Subject: SCARA arm for our assembly and packing cells

Hello,

We build small assembly and packing cells and need a four-axis SCARA robot arm for them, 1,500 a year. It will pick parts from nests, turn them and set them down, two shifts a day.

The nests stand in a half circle in front of the robot, 260 to 620 mm from its main axis. Gripper and part together weigh up to 5 kg, with up to 0.01 kg m² about the spindle. The spindle needs 180 mm of lift at 400 mm/s or more, ending no higher than the robot's mounting face, and one full turn each way. It should return to a taught place within 0.05 mm. If the power fails the load must stay up, and a fitter must then be able to move the spindle by hand.

Our grippers clamp on a 20 mm round shank and need a 12 mm passage through it. At the head they take three 4 mm air lines at 6 bar and a 15-pin D-sub signal line.

The robot bolts to our pedestal, which has four M8 threads on a 150 × 150 mm square. There is 750 mm of headroom above that face, and the arm may weigh 21 kg at most. Our controller stands apart. It feeds four 200 V servo axes, 1 kW in all, and has a 24 V supply. The cells are dry, indoors and fenced, so IP20 is enough.

We can pay 6,000 dollars for each arm without the controller, and 250,000 dollars once for all tooling. You are light-alloy machine builders, and we know that your fitters assemble at the bench with hand tools, so please plan for that.

Regards,
Purchasing, cell building

The designer's answer:

**What the nests ask of two arms**

I rate the arm at 6 kg, or 60 N, to have something in hand over the 5 kg asked for. The furthest nest is at 620 mm. Arms that were just long enough would be straight there, and J2 could then move the tool only sideways. With 700 mm of reach the elbow is still bent by 57° at 620 mm.

Two equal arms of 350 mm would fold in closer, but the payload's inertia about J2 would be 6 × 0.35² = 0.74 kg m². With 425 and 275 mm it is 6 × 0.275² = 0.45, so J2 can be small. The nearest nest then needs 144° at J2, and I allow ±150°. To cover the half circle without changing the elbow's hand, J1 needs 90° + asin(275/425) = 130°, and gets ±132°. Hard stops follow 1° later.

Both axes stand upright, so weight gives no torque about them and they need no brake. The reducers' bearings must take the tipping moment, which from the payload alone is 60 × 0.7 = 42 N m at J1. The arms' own weight adds to it, and the total has still to be worked out and set against the bearings' rated moment.

**Turning the arms without backlash**

A planetary gearbox with 3 arc minutes of play would let the tool wander by 0.6 mm at 700 mm. I therefore buy closed strain wave reducers, 50 to 1, rated 39 N m at J1 and 25 N m at J2, each with its own crossed roller bearing. They are driven by 400 W and 200 W motors.

The J1 motor hangs inside the base. At J2 the reducer's output is screwed to the first arm, and the housing and motor ride in the second. A J2 motor in the base would lighten the arm, but a long belt would then lie between it and the joint, and its stretch would spoil the repeatability.

Twelve M5 screws of class 10.9 hold the J1 output. At 6 kN each and a friction of 0.12 on a 28.5 mm radius, they carry 246 N m. The motor's peak, at three times rated torque, is 190 N m. Eight at J2 carry 132 N m against 96. A register and a dowel at each joint keep its zero through a refit.

**One shaft that lifts and turns**

A slide with a separate spindle would have to carry the turning motor and its cables up and down. Instead I use a bought ball screw spline shaft, Ø20 with a 14 mm bore and 415 mm long, running in two nuts. One nut works in its helix, the other in its straight grooves. The gripper's lines can pass down the middle.

- **Lift:** the lead is 20 mm and the belt drive 2 to 1. At 3,000 rpm the shaft moves at 500 mm/s.
- **Turning:** a gripper of 0.01 kg m² is heavy for a 150 W motor. At 12 to 1 it reflects only 0.01/144 = 0.00007 kg m². One belt stage from a 16-tooth pinion would need a 192-tooth wheel, 183 mm across, in a head 130 mm wide. A third strain wave unit could give the ratio, but the price speaks against it. Two belts and a countershaft do it, 16 to 48 and 18 to 72 teeth.
- **Last belt:** it pulls 0.48 × 12 / 0.03438 = 168 N at rated motor torque, so it is 12 mm wide where the others are 9.

A ball screw runs back under load, and here it can do so through either nut. Both motors therefore have a spring-applied brake. The lift brake holds 0.48 × 2 × 2π / 0.02 = 300 N at the shaft. A guarded button on the head frees both brakes. Using the same motor twice also saves a part number.

The button draws on the controller's 24 V, which a full blackout takes away, so a 24 V battery pack must go in the box with each arm. It isn't among the model's parts yet. With it, the fitter switches the controller off, pulls its power plug at the base and plugs in the pack. The pack's plug leads the current through the button to both brakes, so the load stays up until the button is pressed. The spindle can then sink, so the other hand must hold it. Motors, earth, brakes and button take 12 + 1 + 4 + 2 = 19 of the receptacle's 24 pins. Brakes of this size draw about 0.25 A each, so a pack of 1 Ah keeps both open for 1 / 0.5 = 2 hours.

**Leading the lines past two joints**

Hollow reducers with motors set beside them would hide the cables, but would add two more transmissions to the price. I lead the head's lines through one corrugated conduit, from a gland behind J1 to a riser that stands exactly on the J2 axis, so that J2 only twists the harness. Swivels at both ends let the conduit follow the arms.

The port panel stands on its own three stays. The cover lifts clear past it and over the riser, and can hang on the conduit while the wiring stays connected.

**Light castings on a tooling budget**

The base, both arms and the screw nut's bracket are gravity die cast in A356. Pressure dies for an arm 543 mm long would eat the tooling money. Milling that arm from solid would start from a 12 kg block. In iron, its deck and walls alone, about 0.6 litre, would weigh 4.3 kg instead of 1.6.

The process asks for 5 to 6 mm walls, draft, and stock on the seats. The base needs a sand core for its hollow. In the second arm, thick screw posts stand on a 5 mm floor that would freeze before them. A rib 10 mm wide and 10 mm high runs along each row and feeds the posts from a riser. Related seats are cut in one set-up, which fixes the 425 mm link and keeps its axes parallel.

The cover and nut cover are moulded in ABS, with even walls and no undercuts. Panels, plates and stays are laser cut, and the stays are bent. The J1 flange, bearing housing, collars and nut pulleys are turned. Motors, reducers, shaft and nuts, belts, small pulleys, conduit fittings and connectors are bought.

**Putting it together at the bench**

1. The J1 reducer and motor go into their flange, and this unit is lowered into the base.
2. The second arm is built on its own: J2 drive, spline nut, motors and countershaft. The endless belts lie slack in the tray before the bracket bridges them.
3. The shaft is wound in from below, top end first. The belts are tensioned by sliding the motor plates in their slots.
4. The first arm goes on the J1 output, and the second arm on the first.
5. The port panel is fitted and the head is wired while it stands open. Covers, conduit and rear panel follow, then buffers and collars.

**Check against the brief**

- **Nests from 260 to 620 mm over a half circle:** met. The working range is 232 to 700 mm, with J1 at ±132°.
- **Payload:** sized for 6 kg, but the tipping moment on the reducers' bearings is still to be checked; life at two shifts a day is to be tested.
- **Gripper inertia:** to be tested, as it is large beside the motor's rotor.
- **Lift:** met, 209 mm between buffers and 500 mm/s. The shaft ends 27 mm below the mounting face.
- **One turn each way:** met. J4 has no hard stop; the controller sets the limit.
- **Return within 0.05 mm:** to be tested.
- **Power failure:** holding the load is met, as the lift brake holds 300 N against 60. The spindle moves by hand while the button is pressed, on the controller's 24 V. In a full blackout this is not met until the battery pack and its plug are added.
- **Shank and passage:** met, 20 mm and 14 mm.
- **Air and signal:** met, three 4 mm unions rated at 10 bar and a 15-pin socket.
- **Pedestal:** met, 150 × 150 mm for M8.
- **Headroom:** the shaft tops out at 597 mm. The conduit stands at about 550 mm with J1 60° off centre, but bows higher as J1 nears its ends; to be tested there.
- **Mass:** met, about 18 kg.
- **Supply:** met, 900 W at 200 V, with 24 V brakes.
- **IP20:** the gap round the shaft is 11.5 mm; the finger test is still to be made.
- **Price and tooling:** not costed. Quotes for 1,500 a year must be set against the 6,000 and 250,000 dollars before release. Gravity dies, belts for J4, one motor type for two axes and the outside conduit serve them.
- **Hand tools at the bench:** met, as only screwed joints, slotted plates and parts pushed on by hand are left to the bench. The bearings, dowels, clinched fasteners and rolled belt flanges need a small press, so the shops that make the parts fit these, and the bench receives finished units; that may raise the parts' prices.

Some weak spots stay open. The J1 stops are screw heads and steel sleeves, the J2 stop is a cast peg, and none has a buffer. They are meant for a push by hand or teaching speed; a run into them at full speed damages them, so they need buffers sized for the arms' energy at that speed. At the riser the harness twists by up to about 168° each way over a short free length and is a wearing part; its leads must be rated for torsion, and a twist test must give the interval for changing it. The last J4 belt is good for an estimated 8 N m at the tool, so I cap that motor's peak at 8 / 12 = 0.67 N m. I cap the J1 and J2 motors too, at 98 / 50 = 1.96 and 56 / 50 = 1.12 N m, as their peaks of 190 and 96 N m at the joints exceed the 98 and 56 N m that such reducers bear at each start and stop. These caps go with the arm as settings for the controller, and protect nothing until they are entered; the buyer has yet to confirm that the controller can hold them. The bracket's rear lugs in the second arm are thick and must be sectioned in the first castings.

design.py (build123d, millimetres) builds the pieces and their assembly, and ends with product, the parts list, where each made piece names the folder of its shop programs. Its other words: bodies: what moves as one, the first standing still; joins: how the copies of a body hold; joints: a tree, each at 0 in the pose drawn; stops: copies that meet at the end of a range; loops: pins that close a linkage; couples: gears, screws, belts and cables; cables: drawn only; order: each copy with the way it comes from, and how far; show: about six seconds of the product at work; stands: false if it is held, hung or bolted down; mounted: what a wall, door or bench holds; along: threaded on before the wire is fixed; hosted: borne by the machine named in part_of; slings: cloth or cord fast to two bodies; part_of: the larger machine; in_place: wound, tied or threaded where it sits; carries: the load of its use; yearly: how many are made in a year; spec: the ratings, loads, sizes and flows of such a product. Part 1 of 3:

FILE: design.py
"""Four-axis SCARA robot, 6 kg, 700 mm reach."""
import math
from collections import namedtuple
from functools import cache

from build123d import *


ARM_1, ARM_2 = 425, 275  # axis to axis
J1_POSE, J2_POSE = -60, 60  # from straight ahead, which is -y
J1_SWING, J2_SWING = 133, 151  # to the hard stop on each side, 1 degree beyond the working range
WALL, STOCK, DRAFT = 5, 1.5, 2  # die castings: wall, machining stock, draft angle
SHEET = 2
PITCH = {3: 0.5, 4: 0.7, 5: 0.8, 6: 1, 8: 1.25, 12: 1, 20: 1.5, 25: 1.5, 32: 1.5}
CLEAR = {3: 3.4, 4: 4.5, 5: 5.5, 6: 6.6, 8: 9}
DEPTH, RUN_OUT = {3: 9, 4: 12, 5: 11, 6: 13, 8: 18}, 3  # of blind threads, which are drilled deeper by the run-out
SLIP = 0.04  # play of a register
PIN_D, PIN_L, PIN_HOLE = 4, 12, 9  # dowel pins, and the depth of their blind holes
PIN_SEAT = PIN_D - 0.02  # the first arm's holes are open below, and grip their pins

# Bought drives: closed strain wave units of sizes 25 and 20, and servo motors with 60 and 40 mm flanges
Reducer = namedtuple("Reducer", "d flange pcd screw body depth out_z in_z out_d out_pcd out_n pilot")
Motor = namedtuple("Motor", "side length flange pilot pcd screw n shaft shaft_l key")
REDUCER_1 = Reducer(115, 9, 102, 4, 90, 27.5, 21, -44, 76, 57, 12, 46)
REDUCER_2 = Reducer(95, 8, 84, 3, 74, 25.5, 19, -42, 62, 46, 8, 36)
MOTOR_1 = Motor(60, 105, 7, 50, 70, 5, 4, 14, 30, 5)
MOTOR_2 = Motor(60, 80, 7, 50, 70, 5, 4, 11, 30, 4)
MOTOR_3 = Motor(40, 96, 6, 30, 46, 4, 2, 8, 25, 0)  # with a brake, for J3 and J4 alike
RATIO, REDUCER_SCREWS, OUT_SCREW, OUT_DEPTH, PILOT_H = 50, 12, 5, 10, 5
HUB_D, HUB_BORE, HUB_L, MOTOR_GAP = 26, 21, 27.5, 3  # the wave generator's hub sits on the motor shaft, against a shoulder so far from the motor's face
RETAINER_D, RETAINER_T = 19, 3

# Base; its holes are the 150 x 150 pattern for M8
BASE_H, BASE_WALL, BASE_DECK = 176, 6, 10  # wall and deck
COLUMN_D, RING_D, FLARE = 132, 149, (141, 160)
BOX_W, BOX_END = 130, 165
FOOT_W, FOOT_Y, FOOT_T = 180, (-69, 114), 11
FOOT_PITCH, FOOT_FIRST, SPOT_D, SPOT_Z = 150, -52, 18, 10  # spot faces to DIN 974-1, for washers
TABLE_BOLT_L = 25  # it bears on a washer, which the spot face hides
FOOT_HOLES = [(s * FOOT_PITCH / 2, FOOT_FIRST + k * FOOT_PITCH) for s in (1, -1) for k in (1, 0)]
DOWEL_D, DOWELS = 6, [(55, -52), (77, 66)]
RELIEF_X, RELIEF_Y, RELIEF_W, RELIEF_H = 83, (-22, 68), 20, 3
WINDOW, WINDOW_Z, REAR_PANEL = (88, 112), 84, (118, 140)
REAR_SCREWS = [(x, y) for x in (-52, 52) for y in (-62, 62)]
POWER_PLUG, DATA_PLUG, PLUG_FLAT = 25, 20, 1  # threads of the two unlike receptacles, each with a flat against turning
REAR_PLUGS, REAR_AIR, REAR_SUB = {POWER_PLUG: (21, -32), DATA_PLUG: (-21, -32)}, [(x, 38) for x in (-27, 0, 27)], (-16, 6)
REAR_EARTH, REAR_TIE, CELL_EARTH = (32, 22), (-7, 22), (30, 76)  # the last, above the panel, takes the cell's earth lead
VENTS, VENT = [(x, y) for x in (-20, 20) for y in (-53, -7, 52)], (32, 3)
GLAND_Y, GLAND_THREAD = 128, 32  # the gland behind the first arm
BASE_EARTH, EARTH_PAD_D, EARTH_PAD_Z, EARTH_SPOT = (0, GLAND_Y), 13, 11, 14.5  # on the floor, reached through the gland's hole
RING_T, RING_PCD, STEP_D, STEP_H = 9, 137, 124, 17
ZERO_MARK, MARK_D, MARK_L = (-49.5, -57), 3, 14  # a groove under the bright flange
CUP_D, CUP_FLOOR = 100, 10
CUP_Z = STEP_H + REDUCER_1.in_z - MOTOR_GAP
STOP_R, STOP_D, SLEEVE_H, SLEEVE_BORE = 88, 13, 7, 8.5
STOP_ANGLE = math.radians(J1_SWING) + 2 * math.asin(STOP_D / 2 / STOP_R)
BASE_STOPS = [(s * STOP_R * math.sin(STOP_ANGLE), -STOP_R * math.cos(STOP_ANGLE)) for s in (1, -1)]

# First arm: z from its lower rim, x from J1 to J2
ARM_Z, ARM_H, ARM_R1, ARM_R2 = 195, 54, 65, 53
SEAT_1 = BASE_H + STEP_H + REDUCER_1.out_z - ARM_Z
SEAT_2, SEAT_T = 44, 7
WELL_1, WELL_2, CAP_D, CAP_SEAT, CAP_PCD, SINK_D = 68, 92, 90, 90.6, 80, 6.8
PEG_R, PEG_D, PEG_H, PEG_ROOT = 63, 15, 11, 2.5  # the J2 stop
RIB_T, RIB_Z, RIB_ANGLE, RIBS, SPOKES = 6, 5, 50, 4, 6  # a zigzag from stop to stop against torsion, and spokes round the J1 cup
TIE_HOLES = [(x, y) for x in (62, 316) for y in (-20, 20)]  # for a transport bracket and the tool's cable clips

# Second arm and cover: z from their seam, y from the shaft to J2
SEAM_Z = 303
HALF_W, WIDEST_Y, SIDE_R = 65, 166, 1080
NOSE_X, NOSE_Y, CHEEK_Y, HIP_Y, TAIL = 23, -51, -29, 316, (22, 332)
TRAY_H, TRAY_FRONT_H, TRAY_STEP_Y, TRAY_DRAFT = 36, 39, 62, 4
SKIRT_D, SKIRT_Z, LUG_R, FIN_R, FIN_ANGLE = 102, -51, 70, 54.5, 46
J2_SEAT = ARM_Z + SEAT_2 + REDUCER_2.out_z - SEAM_Z
J2_RECESS, J2_BORE_Z, TOWER_D, NUT_BOSS_D, NUT_BOSS_Z, POST_D = 96, -18, 86, 68, -27, 11
FEED_W, FEED_Z, FEED_R, FEED_PAD_D, FEED_PAD = 10, -21, 3, 21, (38, 117)  # a feed rib along each row of posts, and the pad for its casting riser
COVER_H, COVER_WALL, COVER_DRAFT, COVER_BEVEL = 128, 3, 1.5, 8
NOSE_H, NOSE_SLOPE, NOSE_R, SHELF_Z, SHELF_SLOPE = 75, 28.5, 44, 24, 50
UPPER_PLAN = [(0, -70), (30.5, -70), (47.5, 87), (72, 114), (72, 216), (30, 350), (0, 350)]  # walls above the shelves
BOSS_D, BOSS_H, BOSS_HOLE, WELL_D = 51, 115, 43, 9
PANEL_W, PANEL_Y, PANEL_R, PANEL_T, PANEL_GAP = 74, (104, 301), 16, 3, 0.6  # the port panel stands on its stays, and the cover lifts off past it
PANEL_EARTH, ARM_EARTH, ARM_TIE = (10, 192), (-50, 240), (53, 216)
AIR_PORTS, SIGNAL_PORT, BUTTON = [(-11, 118), (11, 118), (12, 136)], (-14, 144), (-14, 199)
SUB_PITCH, SUB_CUT, SUB_HOLE = 25, (20, 11), 3.2  # D-sub, shell size E
JACK_D, JACK_PITCH, JACK_FLATS, JACK_H, JACK_DEPTH, JACK_STUD, JACK_NUT = 2.84, 0.635, 4.75, 4.8, 4, 8, 2.4  # its jack posts, 4-40 UNC, take the plug's lock screws
STUD_D, CLINCH_D, STANDOFF_D, STANDOFF_L = 4, 5.4, 7.1, 20  # self-clinching fasteners; a plain spacer is as high as the standoff
STAY_X, STAY_W, STAY_FOOT, STAY_TOP, STAY_H, STAY_HOLES = 35, 32, 54, 23, COVER_H - PANEL_T, (48.5, 29)  # holes in foot and top
FRONT_STAY_Y, FRONT_STAY_W, NOTCH_W, NOTCH_R, CROSS_BAR = 89, 70, 42, 8, (45, 85)  # it stands across the head, with notches for belts and air tubes
NUT_COVER_PLAN = [(24, -36), (38, -19), (38, 10), (18, 37)]
NUT_COVER_H, NUT_COVER_L, NUT_COVER_WALL, EAR_Y = 18, 39, 2.5, 34


def pairs(*points):
    return [(s * x, y) for x, y in points for s in (1, -1)]


COVER_SCREWS = pairs((49, 41), (47, 306))
PANEL_FRONT, PANEL_REAR = pairs((STAY_HOLES[1], FRONT_STAY_Y + STAY_HOLES[1])), pairs((STAY_HOLES[1], ARM_2))
STAY_SCREWS = pairs((STAY_HOLES[0], ARM_2 - 11), (STAY_HOLES[0], ARM_2 + 11))
FRONT_STAY_SCREWS = pairs((STAY_HOLES[1], FRONT_STAY_Y + STAY_HOLES[0]))
BRACKET_SCREWS, BRACKET_PINS = pairs((39.5, -18), (39.5, 18)), pairs((42.5, 10))
NUT_COVER_SCREWS = pairs((32, 26))

# Ball screw spline 20 x 20; the nut seats take a 48 mm body and six M4 on 56
SHAFT_D, SHAFT_BORE, SHAFT_L, SHAFT_Z, LEAD = 20, 14, 415, 49, 20
SPLINES = (72, 108, 252, 288)  # angles of the straight grooves
NUT_D, NUT_BODY, NUT_FLANGE, NUT_PCD = 39, 48, 64, 56
Nut = namedtuple("Nut", "length face pcd")  # face: from the flange's seat to the pulley
SPLINE_NUT, SCREW_NUT = Nut(59, 22, 30), Nut(45, 16, 31)
COLLAR_D, COLLAR_H, COLLAR_Z, SLIT, CLAMP_X, CLAMP_SEAT, CLAMP_HEAD = 38, 10, 32, 1.5, 14, 4.5, 7.5
BUFFER_D, BUFFER_BORE, BUFFER_T = 39, 19.6, 3
BRACKET_H, BRACKET_D, BRACKET_W, BRACKET_FOOT, BRACKET_X, CHANNEL = 43, 65, 48, 7, (44, 48), (52, 15)

# Belt drives, 3GT: J3 is 2 to 1, and J4 is 12 to 1 by way of a countershaft
BELT_PITCH, BELT_LAND, BELT_PLAY = 3, 0.38, 1.3
GROOVE_R, GROOVE_DEPTH, TIP_R, FLANK_R, FLANK_OFFSET = 0.85, 1.14, 0.25, 1.52, 0.61  # the 3GT pulley groove
PINION_HUB, PINION_HUB_L, PINION_FLANGE = 16, 7.5, 1.2
Drive = namedtuple("Drive", "big small belt width z")  # teeth of pulleys and belt, the belt's width, and the height of its middle
LIFT, TWIST = Drive(48, 24, 149, 9, 6), Drive(72, 18, 104, 12, -9)
PRIMARY = Drive(48, 16, 120, 9, TWIST.z - (TWIST.width + 9) / 2 - BELT_PLAY - 2 * PINION_FLANGE)  # its wheel butts against the countershaft's pinion
PULLEY_BORE, PULLEY_HUB, PULLEY_POCKET, REGISTER = 22, 42, (38.6, 5), 2
RIM_T, RIM_H, RIM_PLAY, LIP_W, LIP_H, LIP_SET = 1, 1.5, 0.15, 1.2, 0.9, 0.6  # a nut pulley's lower flange, and the lip that is rolled over it
PLATE, PLATE_SLOTS, SLOT_L, TALL_POST, LOW_POST = (78, 42, 4), pairs((32, -12), (32, 12)), 8.5, 14, -8
BEARING_BORE, BEARING_D, BEARING_W, BEARING_GAP, SHOULDER_D = 8, 22, 7, 12, 11  # two 608 bearings
JOURNAL, BEARING_SEAT, COUNTER_D = BEARING_BORE + 0.005, BEARING_D - 0.01, BEARING_BORE - 0.02  # k5, M7, and a slip fit in the pulleys
HOUSING_FLANGE, HOUSING_LIP, CLIP_GROOVE, CLIP_EDGE = (54, 6), (19, 2), (23, 1.1), 2  # the groove takes a DIN 472 circlip
FLAT_DEPTH, FLAT_L, CENTRE_DEPTH = 0.5, 37, 2.5  # the flat for the pulleys' set screws, and the centre holes

# Conduit and its fittings, M32 x 1.5
RISER_D, RISER_FLATS, RISER_H, RISER_BORE, RISER_STUB, RISER_SOCKET, UNDERCUT = 47, 45, 51, 26, 10, 14, 3
SWIVEL_H, ELBOW_R, GLAND_NUT_AT, GLAND_NUT_L, SPOUT_H = 21, 23, 32, 26, 3
CONDUIT_D, CONDUIT_PITCH, CONDUIT_R, CONDUIT_RISE = 32, 3.6, 225, 9
BUSH_BORE, BUSH_LIP = 23, 4  # a bell-mouthed liner in the riser's lower end
WASHER_T, RING_TERMINAL_T = {4: 0.8, 5: 1, 8: 1.6}, 0.75
HARNESS_D, TIE_X, TIE_Z, TIE_EYE = 19, 20.4, 14.15, 1.9  # the harness, and its axis from the screw of a cable tie
LOOP_X, LOOP_Y, LOOP_R = 40, 175, 35  # its slack loop beside the J3 motor
SPARE_X, SPARE_Y, SPARE_R, SPARE_RISE = 29, 88, 25, 10  # a spare turn in each of the J1 motor's leads

UP, DOWN = (Align.CENTER, Align.CENTER, Align.MIN), (Align.CENTER, Align.CENTER, Align.MAX)
FLIP = Rot(0, 180, 0)


def tan(angle):
    return math.tan(math.radians(angle))


def polar(r, angle):
    return r * math.cos(math.radians(angle)), r * math.sin(math.radians(angle))


def circle_of(pcd, n, start=0):
    return [polar(pcd / 2, start + k * 360 / n) for k in range(n)]


FLANGE_SCREWS, CAP_SCREWS, NUT_SCREWS = circle_of(RING_PCD, 6), circle_of(CAP_PCD, 4, 45), circle_of(NUT_PCD, 6)


def reducer_holes(r):
    return circle_of(r.pcd, REDUCER_SCREWS)


def output_holes(r):
    return circle_of(r.out_pcd, r.out_n, 180 / r.out_n)


def output_pin(r):
    return [(0, r.out_pcd / 2)]


def motor_holes(m):
    return circle_of(m.pcd, m.n, 45)


def moved(points, dx, dy):
    return [(x + dx, y + dy) for x, y in points]


def spots(points, z, turn=Location()):
    return [Pos(x, y, z) * turn for x, y in points]


def turned(*profile):
    """A solid of revolution about z through (r, z) corners."""
    with BuildPart() as p:
        with BuildSketch(Plane.XZ):
            Polygon(*profile, align=None)
        revolve(axis=Axis.Z)
    return p.part


def tube(bore, *steps):
    """A round part along z from (diameter, from, to) steps."""
    outside = [(d / 2, z) for d, a, b in steps for z in (a, b)]
    return turned((bore / 2, steps[0][1]), *outside, (bore / 2, steps[-1][2]))


def boss(d, tip, root, angle=DRAFT, radius=0):
    """A round boss or cored hole, d across at height tip, that widens by its draft toward root."""
    with BuildPart() as p:
        add(turned((0, tip), (d / 2, tip), (d / 2 + abs(root - tip) * tan(angle), root), (0, root)))
        if radius:
            fillet(p.edges().filter_by_position(Axis.Z, tip - 0.01, tip + 0.01), radius)
    return p.part


def drafted(sketch, start, end, angle=DRAFT):
    """The sketch, drawn from height start to end with its sides leaning in."""
    with BuildPart() as p:
        with BuildSketch(Plane.XY.offset(start)):
            add(sketch)
        extrude(amount=end - start)
        sides = p.faces().filter_by(lambda f: abs(f.normal_at().Z) < 0.1)
        draft(sides, Plane.XY.offset(start), math.copysign(angle, end - start))
    return p.part


def plan(corners, inset=0, radius=0):
    with BuildSketch() as s:
        Polygon(*corners, align=None)
        if inset:
            offset(amount=-inset, kind=Kind.INTERSECTION)
        if radius:
            fillet(s.vertices(), radius)
    return s.sketch


def pad(w, y0, y1, radius):
    return plan([(-w / 2, y0), (w / 2, y0), (w / 2, y1), (-w / 2, y1)], radius=radius)


def holes(places, d, depth, mode=Mode.SUBTRACT):
    with Locations(*places):
        Cylinder(d / 2, depth, align=DOWN, mode=mode)


def blind_threads(places, d):
    core, depth = (d - PITCH[d]) / 2, DEPTH[d]
    floor = -depth - RUN_OUT
    hole = turned((0, 0), (d / 2, 0), (d / 2, -depth), (core, -depth), (core, floor), (0, floor - core * tan(20)))
    add([at * hole for at in places], mode=Mode.SUBTRACT)


# ---- Base

@cache
def base_room():
    """The hollow that the sand core leaves, with its two openings."""
    w, top = BOX_W - 2 * BASE_WALL, BASE_H - BASE_DECK
    with BuildPart() as p:
        with BuildSketch(Plane.XY.offset(BASE_WALL + 1)):
            with BuildLine():
                Polyline((w / 2, 0), (w / 2, BOX_END - 8), (-w / 2, BOX_END - 8), (-w / 2, 0))
                ThreePointArc((-w / 2, 0), (0, -w / 2), (w / 2, 0))
            make_face()
        extrude(amount=top - BASE_WALL - 1)
        fillet(p.edges().filter_by(lambda e: e.center().Y > 1 or e.center().Y < -1), 4)
        holes(spots(BASE_STOPS + FLANGE_SCREWS[1:3], top), 18, 16)
        holes(spots([BASE_EARTH], EARTH_PAD_Z + 1), EARTH_PAD_D, EARTH_PAD_Z)
        with Locations((0, 0, top)):
            Cylinder(CUP_D / 2 - 2, 40, align=UP)
        with BuildSketch(Plane.XZ.offset(10 - BOX_END)):
            with Locations((0, WINDOW_Z)):
                RectangleRounded(*WINDOW, 10)
        extrude(amount=-40)
    return p.part


@cache
def base_outside():
    """As cast in dies that part at x = 0: the stock on sole and top is ridged for draft."""
    r, half, top = COLUMN_D / 2, FOOT_W / 2, BASE_H + STOCK
    ridge, (front, back) = half * tan(1), FOOT_Y
    with BuildPart() as foot:
        with BuildSketch(Plane.XY.offset(-5)) as s:
            Polygon((0, front), (half, front + ridge), (half, back - ridge), (0, back), (-half, back - ridge), (-half, front + ridge), align=None)
            fillet(s.vertices().filter_by(lambda v: abs(v.X) > 1), 7)
        extrude(amount=FOOT_T + 10)
        with BuildSketch(Plane.XZ):
            Polygon((-half, -5), (half, -5), (half, FOOT_T), (0, FOOT_T + 1), (-half, FOOT_T), align=None)  # the foot's top slopes for draft
        extrude(amount=200, both=True, mode=Mode.INTERSECT)
    with BuildPart() as p:
        with BuildSketch(Plane.XZ) as side:
            Polygon((0, -5), (r, -5), (r, FLARE[0]), (RING_D / 2, FLARE[1]), (RING_D / 2, top + 5), (0, top + 5), align=None)
            fillet(side.vertices().filter_by(lambda v: round(v.Y) in FLARE), 15)
        revolve(axis=Axis.Z)
        with BuildSketch(Plane.XY.offset(-5)) as box:
            Rectangle(BOX_W, BOX_END, align=(Align.CENTER, Align.MIN))
            fillet(box.vertices().group_by(Axis.Y)[-1], BASE_WALL)
        extrude(amount=top + 10)
        add(foot.part)
        fillet(p.edges(Select.NEW).filter_by(lambda e: min((e @ 0).Z, (e @ 1).Z) > FOOT_T), 2.5)
        with BuildSketch(Plane.XZ):
            Polygon((0, -STOCK - ridge), (half + 1, -STOCK), (half + 1, top), (0, top + ridge), (-half - 1, top), (-half - 1, -STOCK), align=None)
        extrude(amount=200, both=True, mode=Mode.INTERSECT)
    return p.part


REAR = Plane((0, BOX_END, WINDOW_Z), x_dir=(-1, 0, 0), z_dir=(0, 1, 0)).location


def make_base():
    with BuildPart() as p:
        add(base_outside())
        add(base_room(), mode=Mode.SUBTRACT)
        Box(400, 400, BASE_H, align=UP, mode=Mode.INTERSECT)
        with BuildSketch():
            with Locations(*pairs((RELIEF_X, sum(RELIEF_Y) / 2))):
                SlotCenterToCenter(RELIEF_Y[1] - RELIEF_Y[0], RELIEF_W, rotation=90)
        extrude(amount=RELIEF_H, mode=Mode.SUBTRACT)
        holes(spots(FOOT_HOLES, SPOT_Z, FLIP), SPOT_D, 5)
        holes(spots(FOOT_HOLES, SPOT_Z), CLEAR[8], SPOT_Z)
        holes(spots([ZERO_MARK], BASE_H), MARK_D, MARK_L)
        holes(spots(DOWELS, FOOT_T + 2), DOWEL_D, FOOT_T + 2)
        holes([Pos(0, 0, BASE_H)], CUP_D, BASE_DECK)
        holes([Pos(0, GLAND_Y, BASE_H)], GLAND_THREAD, BASE_DECK)
        holes(spots([BASE_EARTH], EARTH_PAD_Z, FLIP), EARTH_SPOT, 5)
        holes(spots([BASE_EARTH], EARTH_PAD_Z), 4, EARTH_PAD_Z)
        blind_threads(spots(FLANGE_SCREWS, BASE_H), 6)
        blind_threads(spots(BASE_STOPS, BASE_H), 8)
        holes([REAR * at for at in spots(REAR_SCREWS + [CELL_EARTH], 0)], 4, 9)
    return p.part


def make_j1_flange():
    floor = CUP_Z + CUP_FLOOR
    with BuildPart() as p:
        add(turned((MOTOR_1.pilot / 2, CUP_Z), ((CUP_D - SLIP) / 2, CUP_Z), ((CUP_D - SLIP) / 2, 0), (RING_D / 2, 0), (RING_D / 2, RING_T), (STEP_D / 2, RING_T),
                   (STEP_D / 2, STEP_H), (REDUCER_1.body / 2, STEP_H), (REDUCER_1.body / 2, floor), (MOTOR_1.pilot / 2, floor)))
        holes(spots(FLANGE_SCREWS, RING_T), CLEAR[6], RING_T)
        blind_threads(spots(reducer_holes(REDUCER_1), STEP_H), REDUCER_1.screw)
        holes(spots(motor_holes(MOTOR_1), floor), MOTOR_1.screw, CUP_FLOOR)
    return p.part


def make_stop_sleeve():
    return tube(SLEEVE_BORE, (STOP_D, 0, SLEEVE_H))


def panel(outline, thickness, rounds, sub):
    """A sheet with round holes, given as {diameter: places}, and a D-sub cut-out."""
    with BuildPart() as p:
        with BuildSketch():
            add(outline)
            for d, places in rounds.items():
                with Locations(*places):
                    Circle(d / 2, mode=Mode.SUBTRACT)
            with Locations(sub):
                RectangleRounded(*SUB_CUT, 2, mode=Mode.SUBTRACT)
                with GridLocations(SUB_PITCH, 0, 2, 1):
                    Circle(SUB_HOLE / 2, mode=Mode.SUBTRACT)
        extrude(amount=thickness)
    return p.part


def flatted(d):
    """The section of a receptacle's thread, and of its hole."""
    with BuildSketch() as s:
        Circle(d / 2)
        with Locations((0, d - PLUG_FLAT)):
            Rectangle(d, d, mode=Mode.SUBTRACT)
    return s.sketch

def make_rear_panel():
    with BuildSketch() as s:
        RectangleRounded(*REAR_PANEL, 5)
        with Locations(*VENTS):
            SlotOverall(*VENT, mode=Mode.SUBTRACT)
        add([Pos(*at) * flatted(d + 0.4) for d, at in REAR_PLUGS.items()], mode=Mode.SUBTRACT)
    return panel(s.sketch, SHEET, {CLEAR[4]: REAR_SCREWS, 12.4: REAR_AIR, STUD_D: [REAR_EARTH], STANDOFF_D: [REAR_TIE]}, Pos(*REAR_SUB))

# ---- First arm

def arm_plan(inset=0):
    lean = math.degrees(math.acos((ARM_R1 - ARM_R2) / ARM_1))
    r1, r2 = ARM_R1 - inset, ARM_R2 - inset
    (x1, y1), (x2, y2) = polar(r1, lean), polar(r2, lean)
    with BuildSketch() as s:
        with BuildLine():
            ThreePointArc((x1, y1), (-r1, 0), (x1, -y1))
            Line((x1, -y1), (ARM_1 + x2, -y2))
            ThreePointArc((ARM_1 + x2, -y2), (ARM_1 + r2, 0), (ARM_1 + x2, y2))
            Line((ARM_1 + x2, y2), (x1, y1))
        make_face()
    return s.sketch


def arm_rib(tip, start):
    """A rib along y that hangs from the deck, with draft and rounded roots."""
    deck = ARM_H - WALL + 0.3
    half = [(RIB_T / 2 - (deck - tip) * tan(DRAFT), tip), (RIB_T / 2, deck), (RIB_T + 1, deck), (RIB_T + 1, deck + 1)]
    with BuildPart() as p:
        with BuildSketch(Plane.XZ.offset(-start)) as s:
            Polygon(*half, *[(-x, z) for x, z in reversed(half)], align=None)
            fillet(s.vertices().sort_by_distance((0, deck))[:2], 3)
        extrude(amount=start - STOP_R)
    return p.part


@cache
def first_arm_casting():
    deck, j2 = ARM_H - WALL, Pos(ARM_1, 0)
    with BuildPart() as room:  # ribbed from below
        add(drafted(arm_plan(WALL), 0, deck))
        add([boss(CAP_D - 4, SEAT_1 + 1, deck), boss(REDUCER_1.out_d, SEAT_1 - STOCK, SEAT_1 + 1)], mode=Mode.SUBTRACT)
        add(j2 * boss(WELL_2 + 2 * WALL, SEAT_2 - SEAT_T - STOCK, deck), mode=Mode.SUBTRACT)
        fillet(room.edges(Select.NEW).filter_by(lambda e: abs((e @ 0).Z - (e @ 1).Z) > 5), 2.5)
        fillet(room.edges().group_by(Axis.Z)[-1], 4)
        rib, spoke = arm_rib(RIB_Z, -STOP_R), arm_rib(SEAT_1 + 2, WELL_1 / 2)
        pitch = (ARM_1 - PEG_R - STOP_R) / (RIBS - 1)
        add([Pos(STOP_R + k * pitch, 0) * Rot(0, 0, (-1) ** k * (90 - RIB_ANGLE)) * rib for k in range(RIBS)], mode=Mode.SUBTRACT)
        add([Rot(0, 0, k * 360 / SPOKES - 90) * spoke for k in range(SPOKES)], mode=Mode.SUBTRACT)
        add([Pos(STOP_R, 0) * boss(16, 0, deck), j2 * Pos(PEG_D / 2 - PEG_R, 0) * boss(24, SEAT_2 - SEAT_T, deck)], mode=Mode.SUBTRACT)  # behind the two stops
    with BuildPart() as p:
        add(drafted(arm_plan(), 0, ARM_H))
        fillet(p.edges().group_by(Axis.Z)[-1], 4)
        add(room.part, mode=Mode.SUBTRACT)
        add(boss(WELL_1 + 2, SEAT_1 + SEAT_T + STOCK, ARM_H, radius=2), mode=Mode.SUBTRACT)
        add(j2 * boss(WELL_2 - 2 * STOCK, SEAT_2 + STOCK, ARM_H, radius=2), mode=Mode.SUBTRACT)
        add(Pos(ARM_1 - PEG_R, 0) * boss(PEG_D, ARM_H + PEG_H, ARM_H))
        fillet(p.edges().filter_by_position(Axis.Z, ARM_H - 0.01, ARM_H + 0.01).sort_by_distance((ARM_1 - PEG_R, 0, ARM_H))[0], PEG_ROOT)
        fillet(p.edges().group_by(Axis.Z)[-1], 2)
    return p.part


def make_first_arm():
    j2, under = Pos(ARM_1, 0), SEAT_2 - SEAT_T
    with BuildPart() as p:
        add(first_arm_casting())
        holes([Pos(0, 0, SEAT_1)], REDUCER_1.out_d + 2, SEAT_1)
        holes([Pos(0, 0, ARM_H)], WELL_1, ARM_H - SEAT_1 - SEAT_T)
        holes([Pos(0, 0, ARM_H)], CAP_SEAT, SHEET)
        holes([j2 * Pos(0, 0, ARM_H)], WELL_2, ARM_H - SEAT_2)
        holes([j2 * Pos(0, 0, under)], REDUCER_2.out_d, under)
        for r, x in ((REDUCER_1, 0), (REDUCER_2, ARM_1)):  # each eye is the H7 register of an output's pilot
            holes([Pos(x, 0, ARM_H)], r.pilot, ARM_H)
            holes(spots(moved(output_holes(r), x, 0), ARM_H), CLEAR[OUT_SCREW], ARM_H)
            holes(spots(moved(output_pin(r), x, 0), ARM_H), PIN_SEAT, ARM_H)
        blind_threads(spots(CAP_SCREWS, ARM_H - SHEET), 3)
        blind_threads([Pos(STOP_R, 0) * FLIP], 8)
        holes(spots(TIE_HOLES, ARM_H), 4, WALL + 2)
    return p.part


def make_arm_cap():
    with BuildPart() as p:
        Cylinder(CAP_D / 2, SHEET, align=UP)
        with Locations(*spots(CAP_SCREWS, SHEET)):
            CounterSinkHole(CLEAR[3] / 2, SINK_D / 2, counter_sink_angle=90)
    return p.part


def make_retainer():  # clamps a wave generator's hub against the shoulder of the motor shaft, so that the key has no play
    return tube(CLEAR[4], (RETAINER_D, 0, RETAINER_T))


# ---- Second arm

def flank(y):
    return HALF_W - SIDE_R + math.sqrt(SIDE_R**2 - (y - WIDEST_Y) ** 2), y


def head_plan(inset=0, longer=0):
    cheek = flank(CHEEK_Y - longer)
    with BuildSketch() as s:
        with BuildLine():
            Polyline((0, NOSE_Y - longer), (NOSE_X, NOSE_Y - longer), cheek)
            ThreePointArc(cheek, flank(WIDEST_Y), flank(HIP_Y))
            Polyline(flank(HIP_Y), TAIL, (0, TAIL[1]))
            mirror(about=Plane.YZ)
        make_face()
        if inset:
            offset(amount=-inset, kind=Kind.INTERSECTION)
    return s.sketch


def pitch_radius(teeth):
    return teeth * BELT_PITCH / (2 * math.pi)


def centres(drive):
    """The distance between the pulleys that takes up the belt."""
    run = (drive.belt - (drive.big + drive.small) / 2) * BELT_PITCH
    return (run + math.sqrt(run**2 - 8 * (pitch_radius(drive.big) - pitch_radius(drive.small)) ** 2)) / 4


LIFT_Y, COUNTER_Y, TWIST_Y = centres(LIFT), centres(TWIST), centres(TWIST) + centres(PRIMARY)
TALL_POSTS, LOW_POSTS = moved(PLATE_SLOTS, 0, LIFT_Y) + moved(PLATE_SLOTS, 0, COUNTER_Y), moved(PLATE_SLOTS, 0, TWIST_Y)
SEAM_SCREWS = COVER_SCREWS + STAY_SCREWS + BRACKET_SCREWS + [ARM_EARTH]


def feed_ribs():
    """They join the roots of the posts to the risers' pads, and feed the posts as these freeze."""
    (_, first), (x, last) = min(TALL_POSTS), max(LOW_POSTS)
    with BuildSketch() as s:
        with Locations((x, (first + last) / 2)):
            SlotCenterToCenter(last - first, FEED_W, rotation=90)
        with Locations(FEED_PAD):
            Circle(FEED_PAD_D / 2)
        fillet(s.vertices().sort_by_distance(FEED_PAD)[:2], 2 * FEED_R)
    rib = drafted(s.sketch, WALL - TRAY_H, FEED_Z)
    return [rib, rib.mirror(Plane.YZ)]


@cache
def second_arm_casting():
    with BuildSketch() as slot:
        with Locations((10, 0)):
            SlotCenterToCenter(20, POST_D + 1)
    floor, roof, j2 = WALL - TRAY_H, J2_BORE_Z + WALL + 1, Pos(0, ARM_2)
    stop = 180 - J2_SWING - math.degrees(math.asin((PEG_D / 2 + 0.1) / PEG_R))
    with BuildPart() as room:
        add(drafted(head_plan(WALL), STOCK, floor, TRAY_DRAFT))
        chamfer(room.edges().group_by(Axis.Z)[0], 2.5)
        add(feed_ribs(), mode=Mode.SUBTRACT)
        fillet(room.edges(Select.LAST).group_by(Axis.Z)[0], FEED_R)
        lug = drafted(slot.sketch, floor - 1, STOCK + 1, 1)
        ways = [(x, y, 45 if (x, y) in COVER_SCREWS[2:] else 0) for x, y in SEAM_SCREWS + BRACKET_PINS + [ARM_TIE]]  # the rear lugs run into the corners
        add([Pos(x, y) * Rot(0, 0, a if x > 0 else 180 - a) * lug for x, y, a in ways], mode=Mode.SUBTRACT)
        add([drafted(pad(2 * x, y - 4, y + 4, 0), floor - 1, roof - 2, 1) for x, y in STAY_SCREWS[::2]], mode=Mode.SUBTRACT)
        add([j2 * boss(TOWER_D, roof, floor, radius=3), j2 * boss(MOTOR_2.side + 4, STOCK, floor), boss(NUT_BOSS_D, NUT_BOSS_Z, floor)], mode=Mode.SUBTRACT)
        add([j2 * at * boss(POST_D + 1, STOCK, floor) for at in spots(motor_holes(MOTOR_2), 0)], mode=Mode.SUBTRACT)
    with BuildPart() as p:
        add(drafted(head_plan(), STOCK, -TRAY_FRONT_H - STOCK, TRAY_DRAFT))
        with BuildSketch(Plane.YZ):
            Polygon((TRAY_STEP_Y + 3, -TRAY_H), (TRAY_STEP_Y - 3, -TRAY_H - 6), (350, -TRAY_H - 6), (350, -TRAY_H), align=None)
        extrude(amount=HALF_W, both=True, mode=Mode.SUBTRACT)
        add(j2 * boss(SKIRT_D, SKIRT_Z, -TRAY_H))
        add(j2 * drafted(plan([(0, 0), polar(LUG_R, -90 - stop), (0, -LUG_R), polar(LUG_R, -90 + stop)], radius=3), -TRAY_H, SKIRT_Z))
        add([j2 * Rot(0, 0, 180 + a) * drafted(pad(6, 0, FIN_R, 2), -TRAY_H, SKIRT_Z) for a in (FIN_ANGLE, -FIN_ANGLE)])
        add(room.part, mode=Mode.SUBTRACT)
        for posts, z in ((TALL_POSTS, TALL_POST), (LOW_POSTS, LOW_POST), (FRONT_STAY_SCREWS, 0)):
            add([at * boss(POST_D, z + STOCK, floor, 1) for at in spots(posts, 0)])
        cored = [boss(J2_RECESS - 2 * STOCK, J2_SEAT - STOCK, SKIRT_Z), boss(REDUCER_2.body - 5, J2_BORE_Z - STOCK, SKIRT_Z), boss(MOTOR_2.pilot - 5, -4, SKIRT_Z)]
        add([j2 * c for c in cored] + [boss(NUT_BODY - 4, NUT_BOSS_Z - 4, -TRAY_FRONT_H - STOCK)], mode=Mode.SUBTRACT)
    return p.part


def make_second_arm():
    j2 = Pos(0, ARM_2)
    with BuildPart() as p:
        add(second_arm_casting())
        with BuildSketch():  # the seam and all that lies level with it
            Rectangle(200, 800)
            with Locations(*TALL_POSTS):
                Circle(POST_D / 2 + 1, mode=Mode.SUBTRACT)
        extrude(amount=5, mode=Mode.SUBTRACT)
        holes(spots(TALL_POSTS, TALL_POST + 5) + spots(LOW_POSTS, LOW_POST + 5), POST_D + 1, 5)
        holes(spots(BRACKET_PINS, 0), PIN_D, PIN_HOLE)
        holes([Pos(0, 0, -TRAY_FRONT_H)], 200, 5)
        holes([Pos()], NUT_BODY, TRAY_FRONT_H)
        for d, z in ((J2_RECESS, J2_SEAT), (REDUCER_2.body, J2_BORE_Z), (MOTOR_2.pilot, 0)):
            holes([j2 * Pos(0, 0, z)], d, 60)
        holes(spots(NUT_SCREWS, NUT_BOSS_Z), 4, 20)
        holes(spots(NUT_COVER_SCREWS, WALL - TRAY_H), 3, 20)
        blind_threads(spots(moved(reducer_holes(REDUCER_2), 0, ARM_2), J2_SEAT, FLIP), REDUCER_2.screw)
        blind_threads(spots(moved(motor_holes(MOTOR_2), 0, ARM_2), 0), MOTOR_2.screw)
        blind_threads(spots(SEAM_SCREWS + FRONT_STAY_SCREWS, 0) + spots(TALL_POSTS, TALL_POST) + spots(LOW_POSTS, LOW_POST), 4)
        blind_threads(spots([ARM_TIE], 0), 5)
    return p.part


def bracket_room():
    """The channel for the belt, and the cored bore."""
    with BuildPart() as p:
        add(drafted(pad(CHANNEL[0], -50, 50, 0), -STOCK, CHANNEL[1]))
        fillet(p.edges().group_by(Axis.Z)[-1].filter_by(Axis.Y), 1.5)
        add(boss(NUT_BODY - 5, BRACKET_H + STOCK, CHANNEL[1]))
    return p.part


@cache
def nut_bracket_casting():  # a bridge over the J3 pulley
    (front, rear), y = BRACKET_X, BRACKET_W / 2
    with BuildPart() as p:
        add(boss(BRACKET_D, BRACKET_H + STOCK, -STOCK))
        add(drafted(plan([(-front, -y), (front, -y), (rear, y), (-rear, y)], radius=4.5), -STOCK, BRACKET_FOOT))
        add(drafted(pad(BRACKET_D + 1, -y, y, 3), -STOCK, CHANNEL[1] + 5))
        add(bracket_room(), mode=Mode.SUBTRACT)
    return p.part


def make_nut_bracket():
    with BuildPart() as p:
        add(nut_bracket_casting())
        Box(100, 100, BRACKET_H, align=UP, mode=Mode.INTERSECT)
        holes([Pos(0, 0, BRACKET_H)], NUT_BODY, BRACKET_H)
        holes(spots(BRACKET_SCREWS, BRACKET_FOOT), CLEAR[4], BRACKET_FOOT)
        holes(spots(BRACKET_PINS, BRACKET_FOOT), PIN_D, BRACKET_FOOT)
        blind_threads(spots(NUT_SCREWS, BRACKET_H), 4)
    return p.part


def tip_radius(teeth):
    return pitch_radius(teeth) - BELT_LAND


def face_width(drive):
    return drive.width + BELT_PLAY


@cache
def toothed(teeth):
    """The section of a 3GT pulley, with a groove on +x."""
    with BuildSketch() as groove:
        for side, mode in ((1, Mode.ADD), (-1, Mode.INTERSECT)):
            with Locations((0, side * FLANK_OFFSET)):
                Circle(FLANK_R, mode=mode)
        fillet(groove.vertices(), GROOVE_R)
    with BuildSketch() as s:
        Circle(tip_radius(teeth))
        with PolarLocations(tip_radius(teeth) - GROOVE_DEPTH - groove.sketch.bounding_box().min.X, teeth):
            add(groove.sketch, mode=Mode.SUBTRACT)
        fillet(s.vertices().group_by(lambda v: round(Vector(v).length, 2))[-1], TIP_R)
    return s.sketch


def rim_seat(drive):
    return round(2 * (tip_radius(drive.big) - GROOVE_DEPTH) - 1.5)


RIM_STEP = RIM_T + LIP_H
Pulley = namedtuple("Pulley", "drive nut teeth_z length rim")  # z from the side away from the nut; rim: where the flange lies against the teeth
LIFT_FOOT, TWIST_TOP = LIFT.z - face_width(LIFT) / 2 - RIM_STEP, TWIST.z + face_width(TWIST) / 2
LIFT_PULLEY = Pulley(LIFT, SCREW_NUT, RIM_STEP, BRACKET_H - SCREW_NUT.face + REGISTER - LIFT_FOOT, Pos(0, 0, RIM_STEP) * FLIP)
TWIST_PULLEY = Pulley(TWIST, SPLINE_NUT, 0, TRAY_FRONT_H - SPLINE_NUT.face + REGISTER + TWIST_TOP, Pos(0, 0, face_width(TWIST)))


def pulley_blank(pulley):
    drive, nut, z, length, rim = pulley
    with BuildPart() as p:
        with BuildSketch(Plane.XY.offset(z)):
            add(toothed(drive.big))
        extrude(amount=face_width(drive))
        add([tube(0, (PULLEY_HUB, z, length)), rim * tube(0, (rim_seat(drive), 0, RIM_STEP))])
        holes([Pos(0, 0, length)], NUT_D + SLIP, REGISTER)
        holes([FLIP], *PULLEY_POCKET)
        holes([FLIP], PULLEY_BORE, length)
        holes(spots(circle_of(nut.pcd, 4), length), CLEAR[4], length)
    return p.part


def nut_pulley(pulley):
    """With the edge of the seat rolled over the flange."""
    seat = rim_seat(pulley.drive)
    with BuildPart() as p:
        add(pulley_blank(pulley))
        add(pulley.rim * tube(seat - 2 * LIP_W, (seat, RIM_T + LIP_SET, RIM_STEP)), mode=Mode.SUBTRACT)
        add(pulley.rim * tube(seat, (seat + LIP_W, RIM_T, RIM_T + LIP_SET)))
    return p.part


def make_j3_pulley():
    return nut_pulley(LIFT_PULLEY)


def make_j4_pulley():
    return nut_pulley(TWIST_PULLEY)


def belt_flange(drive):  # keeps the belt from walking down an upright pulley
    return tube(rim_seat(drive) + RIM_PLAY, (round(2 * (tip_radius(drive.big) + RIM_H)), 0, RIM_T))


def make_j3_belt_flange():
    return belt_flange(LIFT)


def make_j4_belt_flange():
    return belt_flange(TWIST)


COUNTER_FOOT = PRIMARY.z - face_width(PRIMARY) / 2 - PINION_FLANGE
BEARING_Z = (HOUSING_LIP[1], HOUSING_LIP[1] + BEARING_W + BEARING_GAP)
CLIP_Z = BEARING_Z[1] + BEARING_W + 0.1
HOUSING_H = CLIP_Z + CLIP_GROOVE[1] + CLIP_EDGE
JOURNALS = [(z, z + BEARING_W) for z in (TALL_POST + z - COUNTER_FOOT for z in BEARING_Z)]


def make_countershaft():  # z from its lower end
    (a, b), (c, d) = JOURNALS
    with BuildPart() as p:
        add(tube(0, (COUNTER_D, 0, a), (JOURNAL, a, b), (SHOULDER_D, b, c), (JOURNAL, c, d)))
        with Locations((BEARING_BORE / 2, 0)):
            Box(2 * FLAT_DEPTH, BEARING_BORE, FLAT_L, align=UP, mode=Mode.SUBTRACT)
        with Locations(Pos(), Pos(0, 0, d) * FLIP):
            Cone(CENTRE_DEPTH * tan(30), 0, CENTRE_DEPTH, align=UP, mode=Mode.SUBTRACT)
    return p.part


def make_bearing_housing():  # stands on a motor plate as a motor would; z from the plate's underside
    d, (flange, t), seat = MOTOR_3.pilot, HOUSING_FLANGE, PLATE[2]
    with BuildPart() as p:
        add(tube(HOUSING_LIP[0], (d, 0, seat), (flange, seat, seat + t), (d, seat + t, HOUSING_H)))
        holes([Pos(0, 0, HOUSING_H)], BEARING_SEAT, HOUSING_H - BEARING_Z[0])
        holes([Pos(0, 0, CLIP_Z) * FLIP], *CLIP_GROOVE)
        holes(spots(motor_holes(MOTOR_3), seat + t), CLEAR[4], t)
    return p.part


def make_motor_plate():  # its slots tension the belt
    with BuildPart() as p:
        with BuildSketch():
            RectangleRounded(*PLATE[:2], 3)
            Circle(MOTOR_3.pilot / 2 + 0.15, mode=Mode.SUBTRACT)
            with Locations(*PLATE_SLOTS):
                SlotOverall(SLOT_L, CLEAR[4], rotation=90, mode=Mode.SUBTRACT)
        extrude(amount=PLATE[2])
        holes(spots(motor_holes(MOTOR_3), PLATE[2]), MOTOR_3.screw, PLATE[2])
    return p.part


def z_strip(width, foot_holes, top_holes):
    """A sheet bent to a Z, with holes at these y."""
    with BuildPart() as p:
        with BuildSketch(Plane.XZ) as s:
            Polygon((STAY_FOOT, 0), (STAY_FOOT, SHEET), (STAY_X + SHEET, SHEET), (STAY_X + SHEET, STAY_H), (STAY_TOP, STAY_H),
                    (STAY_TOP, STAY_H - SHEET), (STAY_X, STAY_H - SHEET), (STAY_X, 0), align=None)
            for corner, r in (((STAY_X, 0), 2), ((STAY_X + SHEET, STAY_H), 2), ((STAY_X + SHEET, SHEET), 1), ((STAY_X, STAY_H - SHEET), 1)):
                fillet(s.vertices().sort_by_distance(corner)[0], r * SHEET)
        extrude(amount=width / 2, both=True)
        holes([Pos(STAY_HOLES[0], y, SHEET) for y in foot_holes], CLEAR[4], SHEET)
        holes([Pos(STAY_HOLES[1], y, STAY_H) for y in top_holes], CLINCH_D, SHEET)
    return p.part


SIDE_FEET, FRONT_FEET = [y - ARM_2 for _, y in STAY_SCREWS[::2]], [x for x, _ in FRONT_STAY_SCREWS]


def make_stay():  # carries the pull of the conduit to the second arm
    return z_strip(STAY_W, SIDE_FEET, [0])


def stay_notches():
    with BuildSketch() as s:
        with Locations((0, CROSS_BAR[0] - STAY_H / 2), (0, CROSS_BAR[1] + STAY_H / 2)):
            RectangleRounded(NOTCH_W, STAY_H, NOTCH_R)
    return s.sketch


def make_front_stay():  # holds the port panel against tipping and swaying
    with BuildPart() as p:
        add(z_strip(FRONT_STAY_W, FRONT_FEET, FRONT_FEET))
        with BuildSketch(Plane.YZ):
            add(stay_notches())
        extrude(amount=STAY_FOOT, mode=Mode.SUBTRACT)
    return p.part

# ---- Covers

def nose_section(side, out, inset):
    """The side view of the nose, at its crease (out = 0) or further out on its bevel."""
    def at(y, z):
        return side * (NOSE_X + out + (y - NOSE_Y) / 11 - 0.4 * inset), y, z
    front, top, slope, lean = NOSE_Y + inset + out, NOSE_H - 1.14 * inset - 0.6 * out, tan(NOSE_SLOPE), tan(COVER_DRAFT)
    knee = (top + front * slope) / (1 - lean * slope)
    corners = [at(350, -5), at(front - 5 * lean, -5), at(front + knee * lean, knee), at(350, top + 350 * slope)]
    face = Face(Wire.make_polygon(corners))
    return face.fillet_2d(NOSE_R - inset - 0.8 * out, face.vertices().sort_by_distance(corners[2])[:1])

def cover_body(inset):
    x, z = HALF_W - inset, SHELF_Z - 0.4 * inset
    with BuildPart() as scoops:
        with BuildSketch(Plane.XZ.offset(-WIDEST_Y)):
            Polygon((x + 1, z - 2), (x + 1, COVER_H + 5), (x - 29, COVER_H + 5), (x - 29, z - 2 + 30 * tan(SHELF_SLOPE)), align=None)
        revolve(axis=Axis((HALF_W - SIDE_R, WIDEST_Y, 0), (0, 0, 1)))
        with Locations((0, 140)):
            Box(150, 400, 400, mode=Mode.INTERSECT)
        add(drafted(plan(UPPER_PLAN, inset), 0, COVER_H + 10, COVER_DRAFT), mode=Mode.SUBTRACT)
    front, rear = scoops.solids().sort_by(Axis.Y)
    corner = front.vertices().sort_by_distance((*UPPER_PLAN[2], SHELF_Z + 18))[0]
    front = front.fillet(5 + inset, front.edges().filter_by(lambda e: e.distance_to(corner) < 0.01))
    with BuildPart() as p:
        add(drafted(head_plan(inset, longer=20), 0, COVER_H - inset, COVER_DRAFT))
        add([rear, rear.mirror(Plane.YZ)], mode=Mode.SUBTRACT)
        chamfer(p.edges().group_by(Axis.Z)[-1], COVER_BEVEL - 0.6 * inset)
        loft([nose_section(side, out, inset) for side, out in ((-1, 36), (-1, 0), (1, 0), (1, 36))], ruled=True, mode=Mode.INTERSECT)
        add([front, front.mirror(Plane.YZ)], mode=Mode.SUBTRACT)
    return p.part


def creases(part):
    """The edges above z = 0 at which two faces meet at an angle."""
    sides = {}
    for face in part.faces():
        for edge in face.edges():
            sides.setdefault(edge, []).append(face.normal_at(edge @ 0.5))
    return [e for e, n in sides.items() if (e @ 0.5).Z > 0.1 and n[0].get_angle(n[-1]) > 3]


def cover_openings():
    w, gap = COVER_WALL, PANEL_GAP
    with BuildPart() as p:
        add(drafted(pad(PANEL_W + 2 * gap, PANEL_Y[0] - gap, PANEL_Y[1] + gap, PANEL_R + gap), COVER_H - w - 1, COVER_H, 1))
        holes([Pos(0, 0, BOSS_H)], BOSS_HOLE, w, Mode.ADD)
        holes(spots(COVER_SCREWS, w), CLEAR[4], w, Mode.ADD)
    return p.part


@cache
def make_cover():
    w = COVER_WALL
    with BuildPart() as room:
        add(cover_body(w))
        add(boss(BOSS_D - 2 * w, BOSS_H - w, 50, 1))
        fillet(room.edges(Select.NEW), 3 + w)
        add([at * boss(WELL_D + 4, 0, 70, 0.5) for at in spots(COVER_SCREWS, 0)], mode=Mode.SUBTRACT)
    with BuildPart() as p:
        add(cover_body(0))
        fillet([e for e in creases(p.part) if not (260 < (e @ 0.5).Y < 300 and (e @ 0.5).Z < 45)], 3)  # the rear shelves run out crisp
        add(boss(BOSS_D, BOSS_H, 50, 1))
        fillet(p.edges(Select.NEW), 3)
        add(room.part, mode=Mode.SUBTRACT)
        add([at * boss(WELL_D, w, 70, 0.5) for at in spots(COVER_SCREWS, 0)], mode=Mode.SUBTRACT)
        add(cover_openings(), mode=Mode.SUBTRACT)
    return p.part


SIGNAL = Pos(*SIGNAL_PORT) * Rot(0, 0, 90)


def make_port_panel():
    rounds = {CLEAR[4]: PANEL_FRONT + PANEL_REAR, 12.4: AIR_PORTS + [BUTTON], GLAND_THREAD + 0.4: [(0, ARM_2)], STUD_D: [PANEL_EARTH]}
    return panel(pad(PANEL_W, *PANEL_Y, PANEL_R), PANEL_T, rounds, SIGNAL)


def nut_cover_body(inset):
    corners = NUT_COVER_PLAN + [(-x, y) for x, y in reversed(NUT_COVER_PLAN)]
    with BuildPart() as p:
        add(drafted(plan(corners, inset), 0, inset - NUT_COVER_H, 1))
        chamfer(p.edges().group_by(Axis.Z)[0], 6 - 0.6 * inset)
        add(boss(BOSS_D - 2 * inset, inset - NUT_COVER_L, -5, 1))
    return p.part


def nut_cover_openings():
    with BuildPart() as p:
        holes([Pos(0, 0, NUT_COVER_WALL - NUT_COVER_L)], BOSS_HOLE, NUT_COVER_WALL, Mode.ADD)
        holes(spots(NUT_COVER_SCREWS, 0), CLEAR[3], NUT_COVER_WALL, Mode.ADD)
    return p.part


@cache
def make_nut_cover():
    w, (x, y) = NUT_COVER_WALL, NUT_COVER_PLAN[2]
    with BuildPart() as p:
        add(nut_cover_body(0))
        add(drafted(pad(2 * x - 1, y - 5, EAR_Y, 1), 0, -w, 1))
        add(drafted(pad(2 * x - 2, EAR_Y - w - 0.5, EAR_Y - 0.5, 0), 0, -11, 1))
        add(nut_cover_body(w), mode=Mode.SUBTRACT)
        add(nut_cover_openings(), mode=Mode.SUBTRACT)
    return p.part


# ---- On the shaft, and the riser

CLAMP = Pos(CLAMP_X, -CLAMP_SEAT, COLLAR_H / 2) * Rot(90, 0, 0)


@cache
def make_collar():
    with BuildPart() as p:
        add(tube(SHAFT_D, (COLLAR_D, 0, COLLAR_H)))
        Box(COLLAR_D, SLIT, 2 * COLLAR_H, align=(Align.MIN, Align.CENTER, Align.CENTER), mode=Mode.SUBTRACT)
        with BuildSketch(Plane(CLAMP * Pos(5, 0))):
            SlotCenterToCenter(10, CLAMP_HEAD)
        extrude(amount=COLLAR_D / 2, mode=Mode.SUBTRACT)
        holes([CLAMP], CLEAR[4], CLAMP_SEAT)
        holes([CLAMP], 4, 30)
    return p.part


@cache
def make_buffer():  # its bore grips the shaft
    return tube(BUFFER_BORE, (BUFFER_D, 0, BUFFER_T))


def make_riser():
    r, t, socket = RISER_D / 2, GLAND_THREAD / 2, RISER_H - RISER_SOCKET
    with BuildPart() as p:
        add(turned((RISER_BORE / 2, -RISER_STUB), (t, -RISER_STUB), (t, -UNDERCUT), (t - 1, -UNDERCUT), (t - 1, 0), (r, 0), (r, RISER_H), (t, RISER_H), (t, socket), (RISER_BORE / 2, socket)))
        Box(RISER_FLATS, RISER_FLATS, 200, mode=Mode.INTERSECT)
    return p.part


# ---- Bought units, drawn from outside

def make_reducer_housing(r):
    with BuildPart() as p:
        add(tube(HUB_D + 0.9, (r.body - 0.02, -r.depth, 0), (r.d, 0, r.flange), (r.body, r.flange, r.out_z - 1)))
        holes([Pos(0, 0, r.out_z)], r.out_d + 0.2, r.out_z - 2)
        holes(spots(reducer_holes(r), r.flange), r.screw + 0.5, r.flange)
    return p.part


def make_reducer_output(r):
    with BuildPart() as p:
        add(tube(HUB_D + 0.9, (r.out_d, 2.3, r.out_z), (r.pilot - 0.02, r.out_z, r.out_z + PILOT_H)))
        chamfer(p.edges().group_by(Axis.Z)[-1], 0.5)
        holes(spots(output_holes(r), r.out_z), OUT_SCREW, OUT_DEPTH)
        holes(spots(output_pin(r), r.out_z), PIN_D, PIN_HOLE)
    return p.part


def make_reducer_input(r, m):  # the motor shaft alone carries this hub, and an Oldham coupling within the unit joins it to the wave generator
    with BuildPart() as p:
        add(tube(m.shaft, (HUB_D + 4, r.in_z, -r.depth - 0.4), (HUB_D, -r.depth - 0.4, r.out_z)))
        chamfer(p.edges().group_by(Axis.Z)[0], 0.5)
        holes([Pos(0, 0, r.in_z + HUB_L) * FLIP], HUB_BORE, 60)
        Box(m.shaft / 2 + m.key / 2 - 0.2, m.key, 100, align=(Align.MIN, Align.CENTER, Align.CENTER), mode=Mode.SUBTRACT)  # DIN 6885
    return p.part


def motor_sockets(m):
    """Where the power and encoder cables leave a motor."""
    return [(0, m.side / 2 + 10, z) for z in (28 - m.length, 10 - m.length)]


def rotor(m, play=0):
    """A motor's shaft, with the collar that its bearings hold, and a shoulder."""
    d = m.shaft + 2 * play
    return tube(0, (d, -29 - play, -24 - play), (d + 7, -24 - play, play - 8), (d + 4, play - 8, MOTOR_GAP), (d, MOTOR_GAP, m.shaft_l))


def make_motor(m):
    with BuildPart() as p:
        with BuildSketch():
            RectangleRounded(m.side, m.side, 5)
        extrude(amount=-m.length)
        holes(spots(circle_of(m.pcd + 6, 4, 45), -m.flange), 2 * m.screw + 6, m.length)
        holes(spots(motor_holes(m), 0), CLEAR[m.screw], m.flange)
        Cylinder(m.pilot / 2 - 0.01, 2.5, align=UP)
        add(rotor(m, 0.05), mode=Mode.SUBTRACT)
        with Locations(*motor_sockets(m)):
            Box(16, 12, 12, align=(Align.CENTER, Align.MAX, Align.CENTER))
    return p.part


def make_motor_shaft(m):
    with BuildPart() as p:
        add(rotor(m, -0.005))
        if m.key:
            with Locations((m.shaft / 2 - 0.5, 0, m.shaft_l - 12)):
                Box(m.key, m.key - 0.02, 20)
            holes([Pos(0, 0, m.shaft_l)], 4, DEPTH[4])
        else:
            with Locations((m.shaft / 2, 0, m.shaft_l)):
                Box(2 * FLAT_DEPTH, m.shaft, 20, align=DOWN, mode=Mode.SUBTRACT)
    return p.part


def set_screws(z):
    return [Rot(0, 0, a) * Pos(r, 0, z) * Rot(0, 90, 0) for a, r in ((0, 8 - FLAT_DEPTH), (90, 8))]  # the first bears on the shaft's flat


def screws_at(drive, hub):
    return hub / 2 if hub else PINION_FLANGE + face_width(drive) / 2


def make_small_pulley(teeth, drive, hub=PINION_HUB_L):  # z from the end of its hub; without a hub, the set screws lie among the teeth
    rim, low = round(2 * pitch_radius(teeth) + 3), hub + PINION_FLANGE
    top = low + face_width(drive)
    with BuildPart() as p:
        with BuildSketch(Plane.XY.offset(low)):
            add(toothed(teeth))
        extrude(amount=face_width(drive))
        add([tube(0, (rim, hub, low)), tube(0, (rim, top, top + PINION_FLANGE)), tube(0, (PINION_HUB, 0, low))])
        Hole(MOTOR_3.shaft / 2)
        holes([at * Pos(0, 0, rim / 2 - 5) for at in set_screws(screws_at(drive, hub))], 4.06, rim / 2)
    return p.part
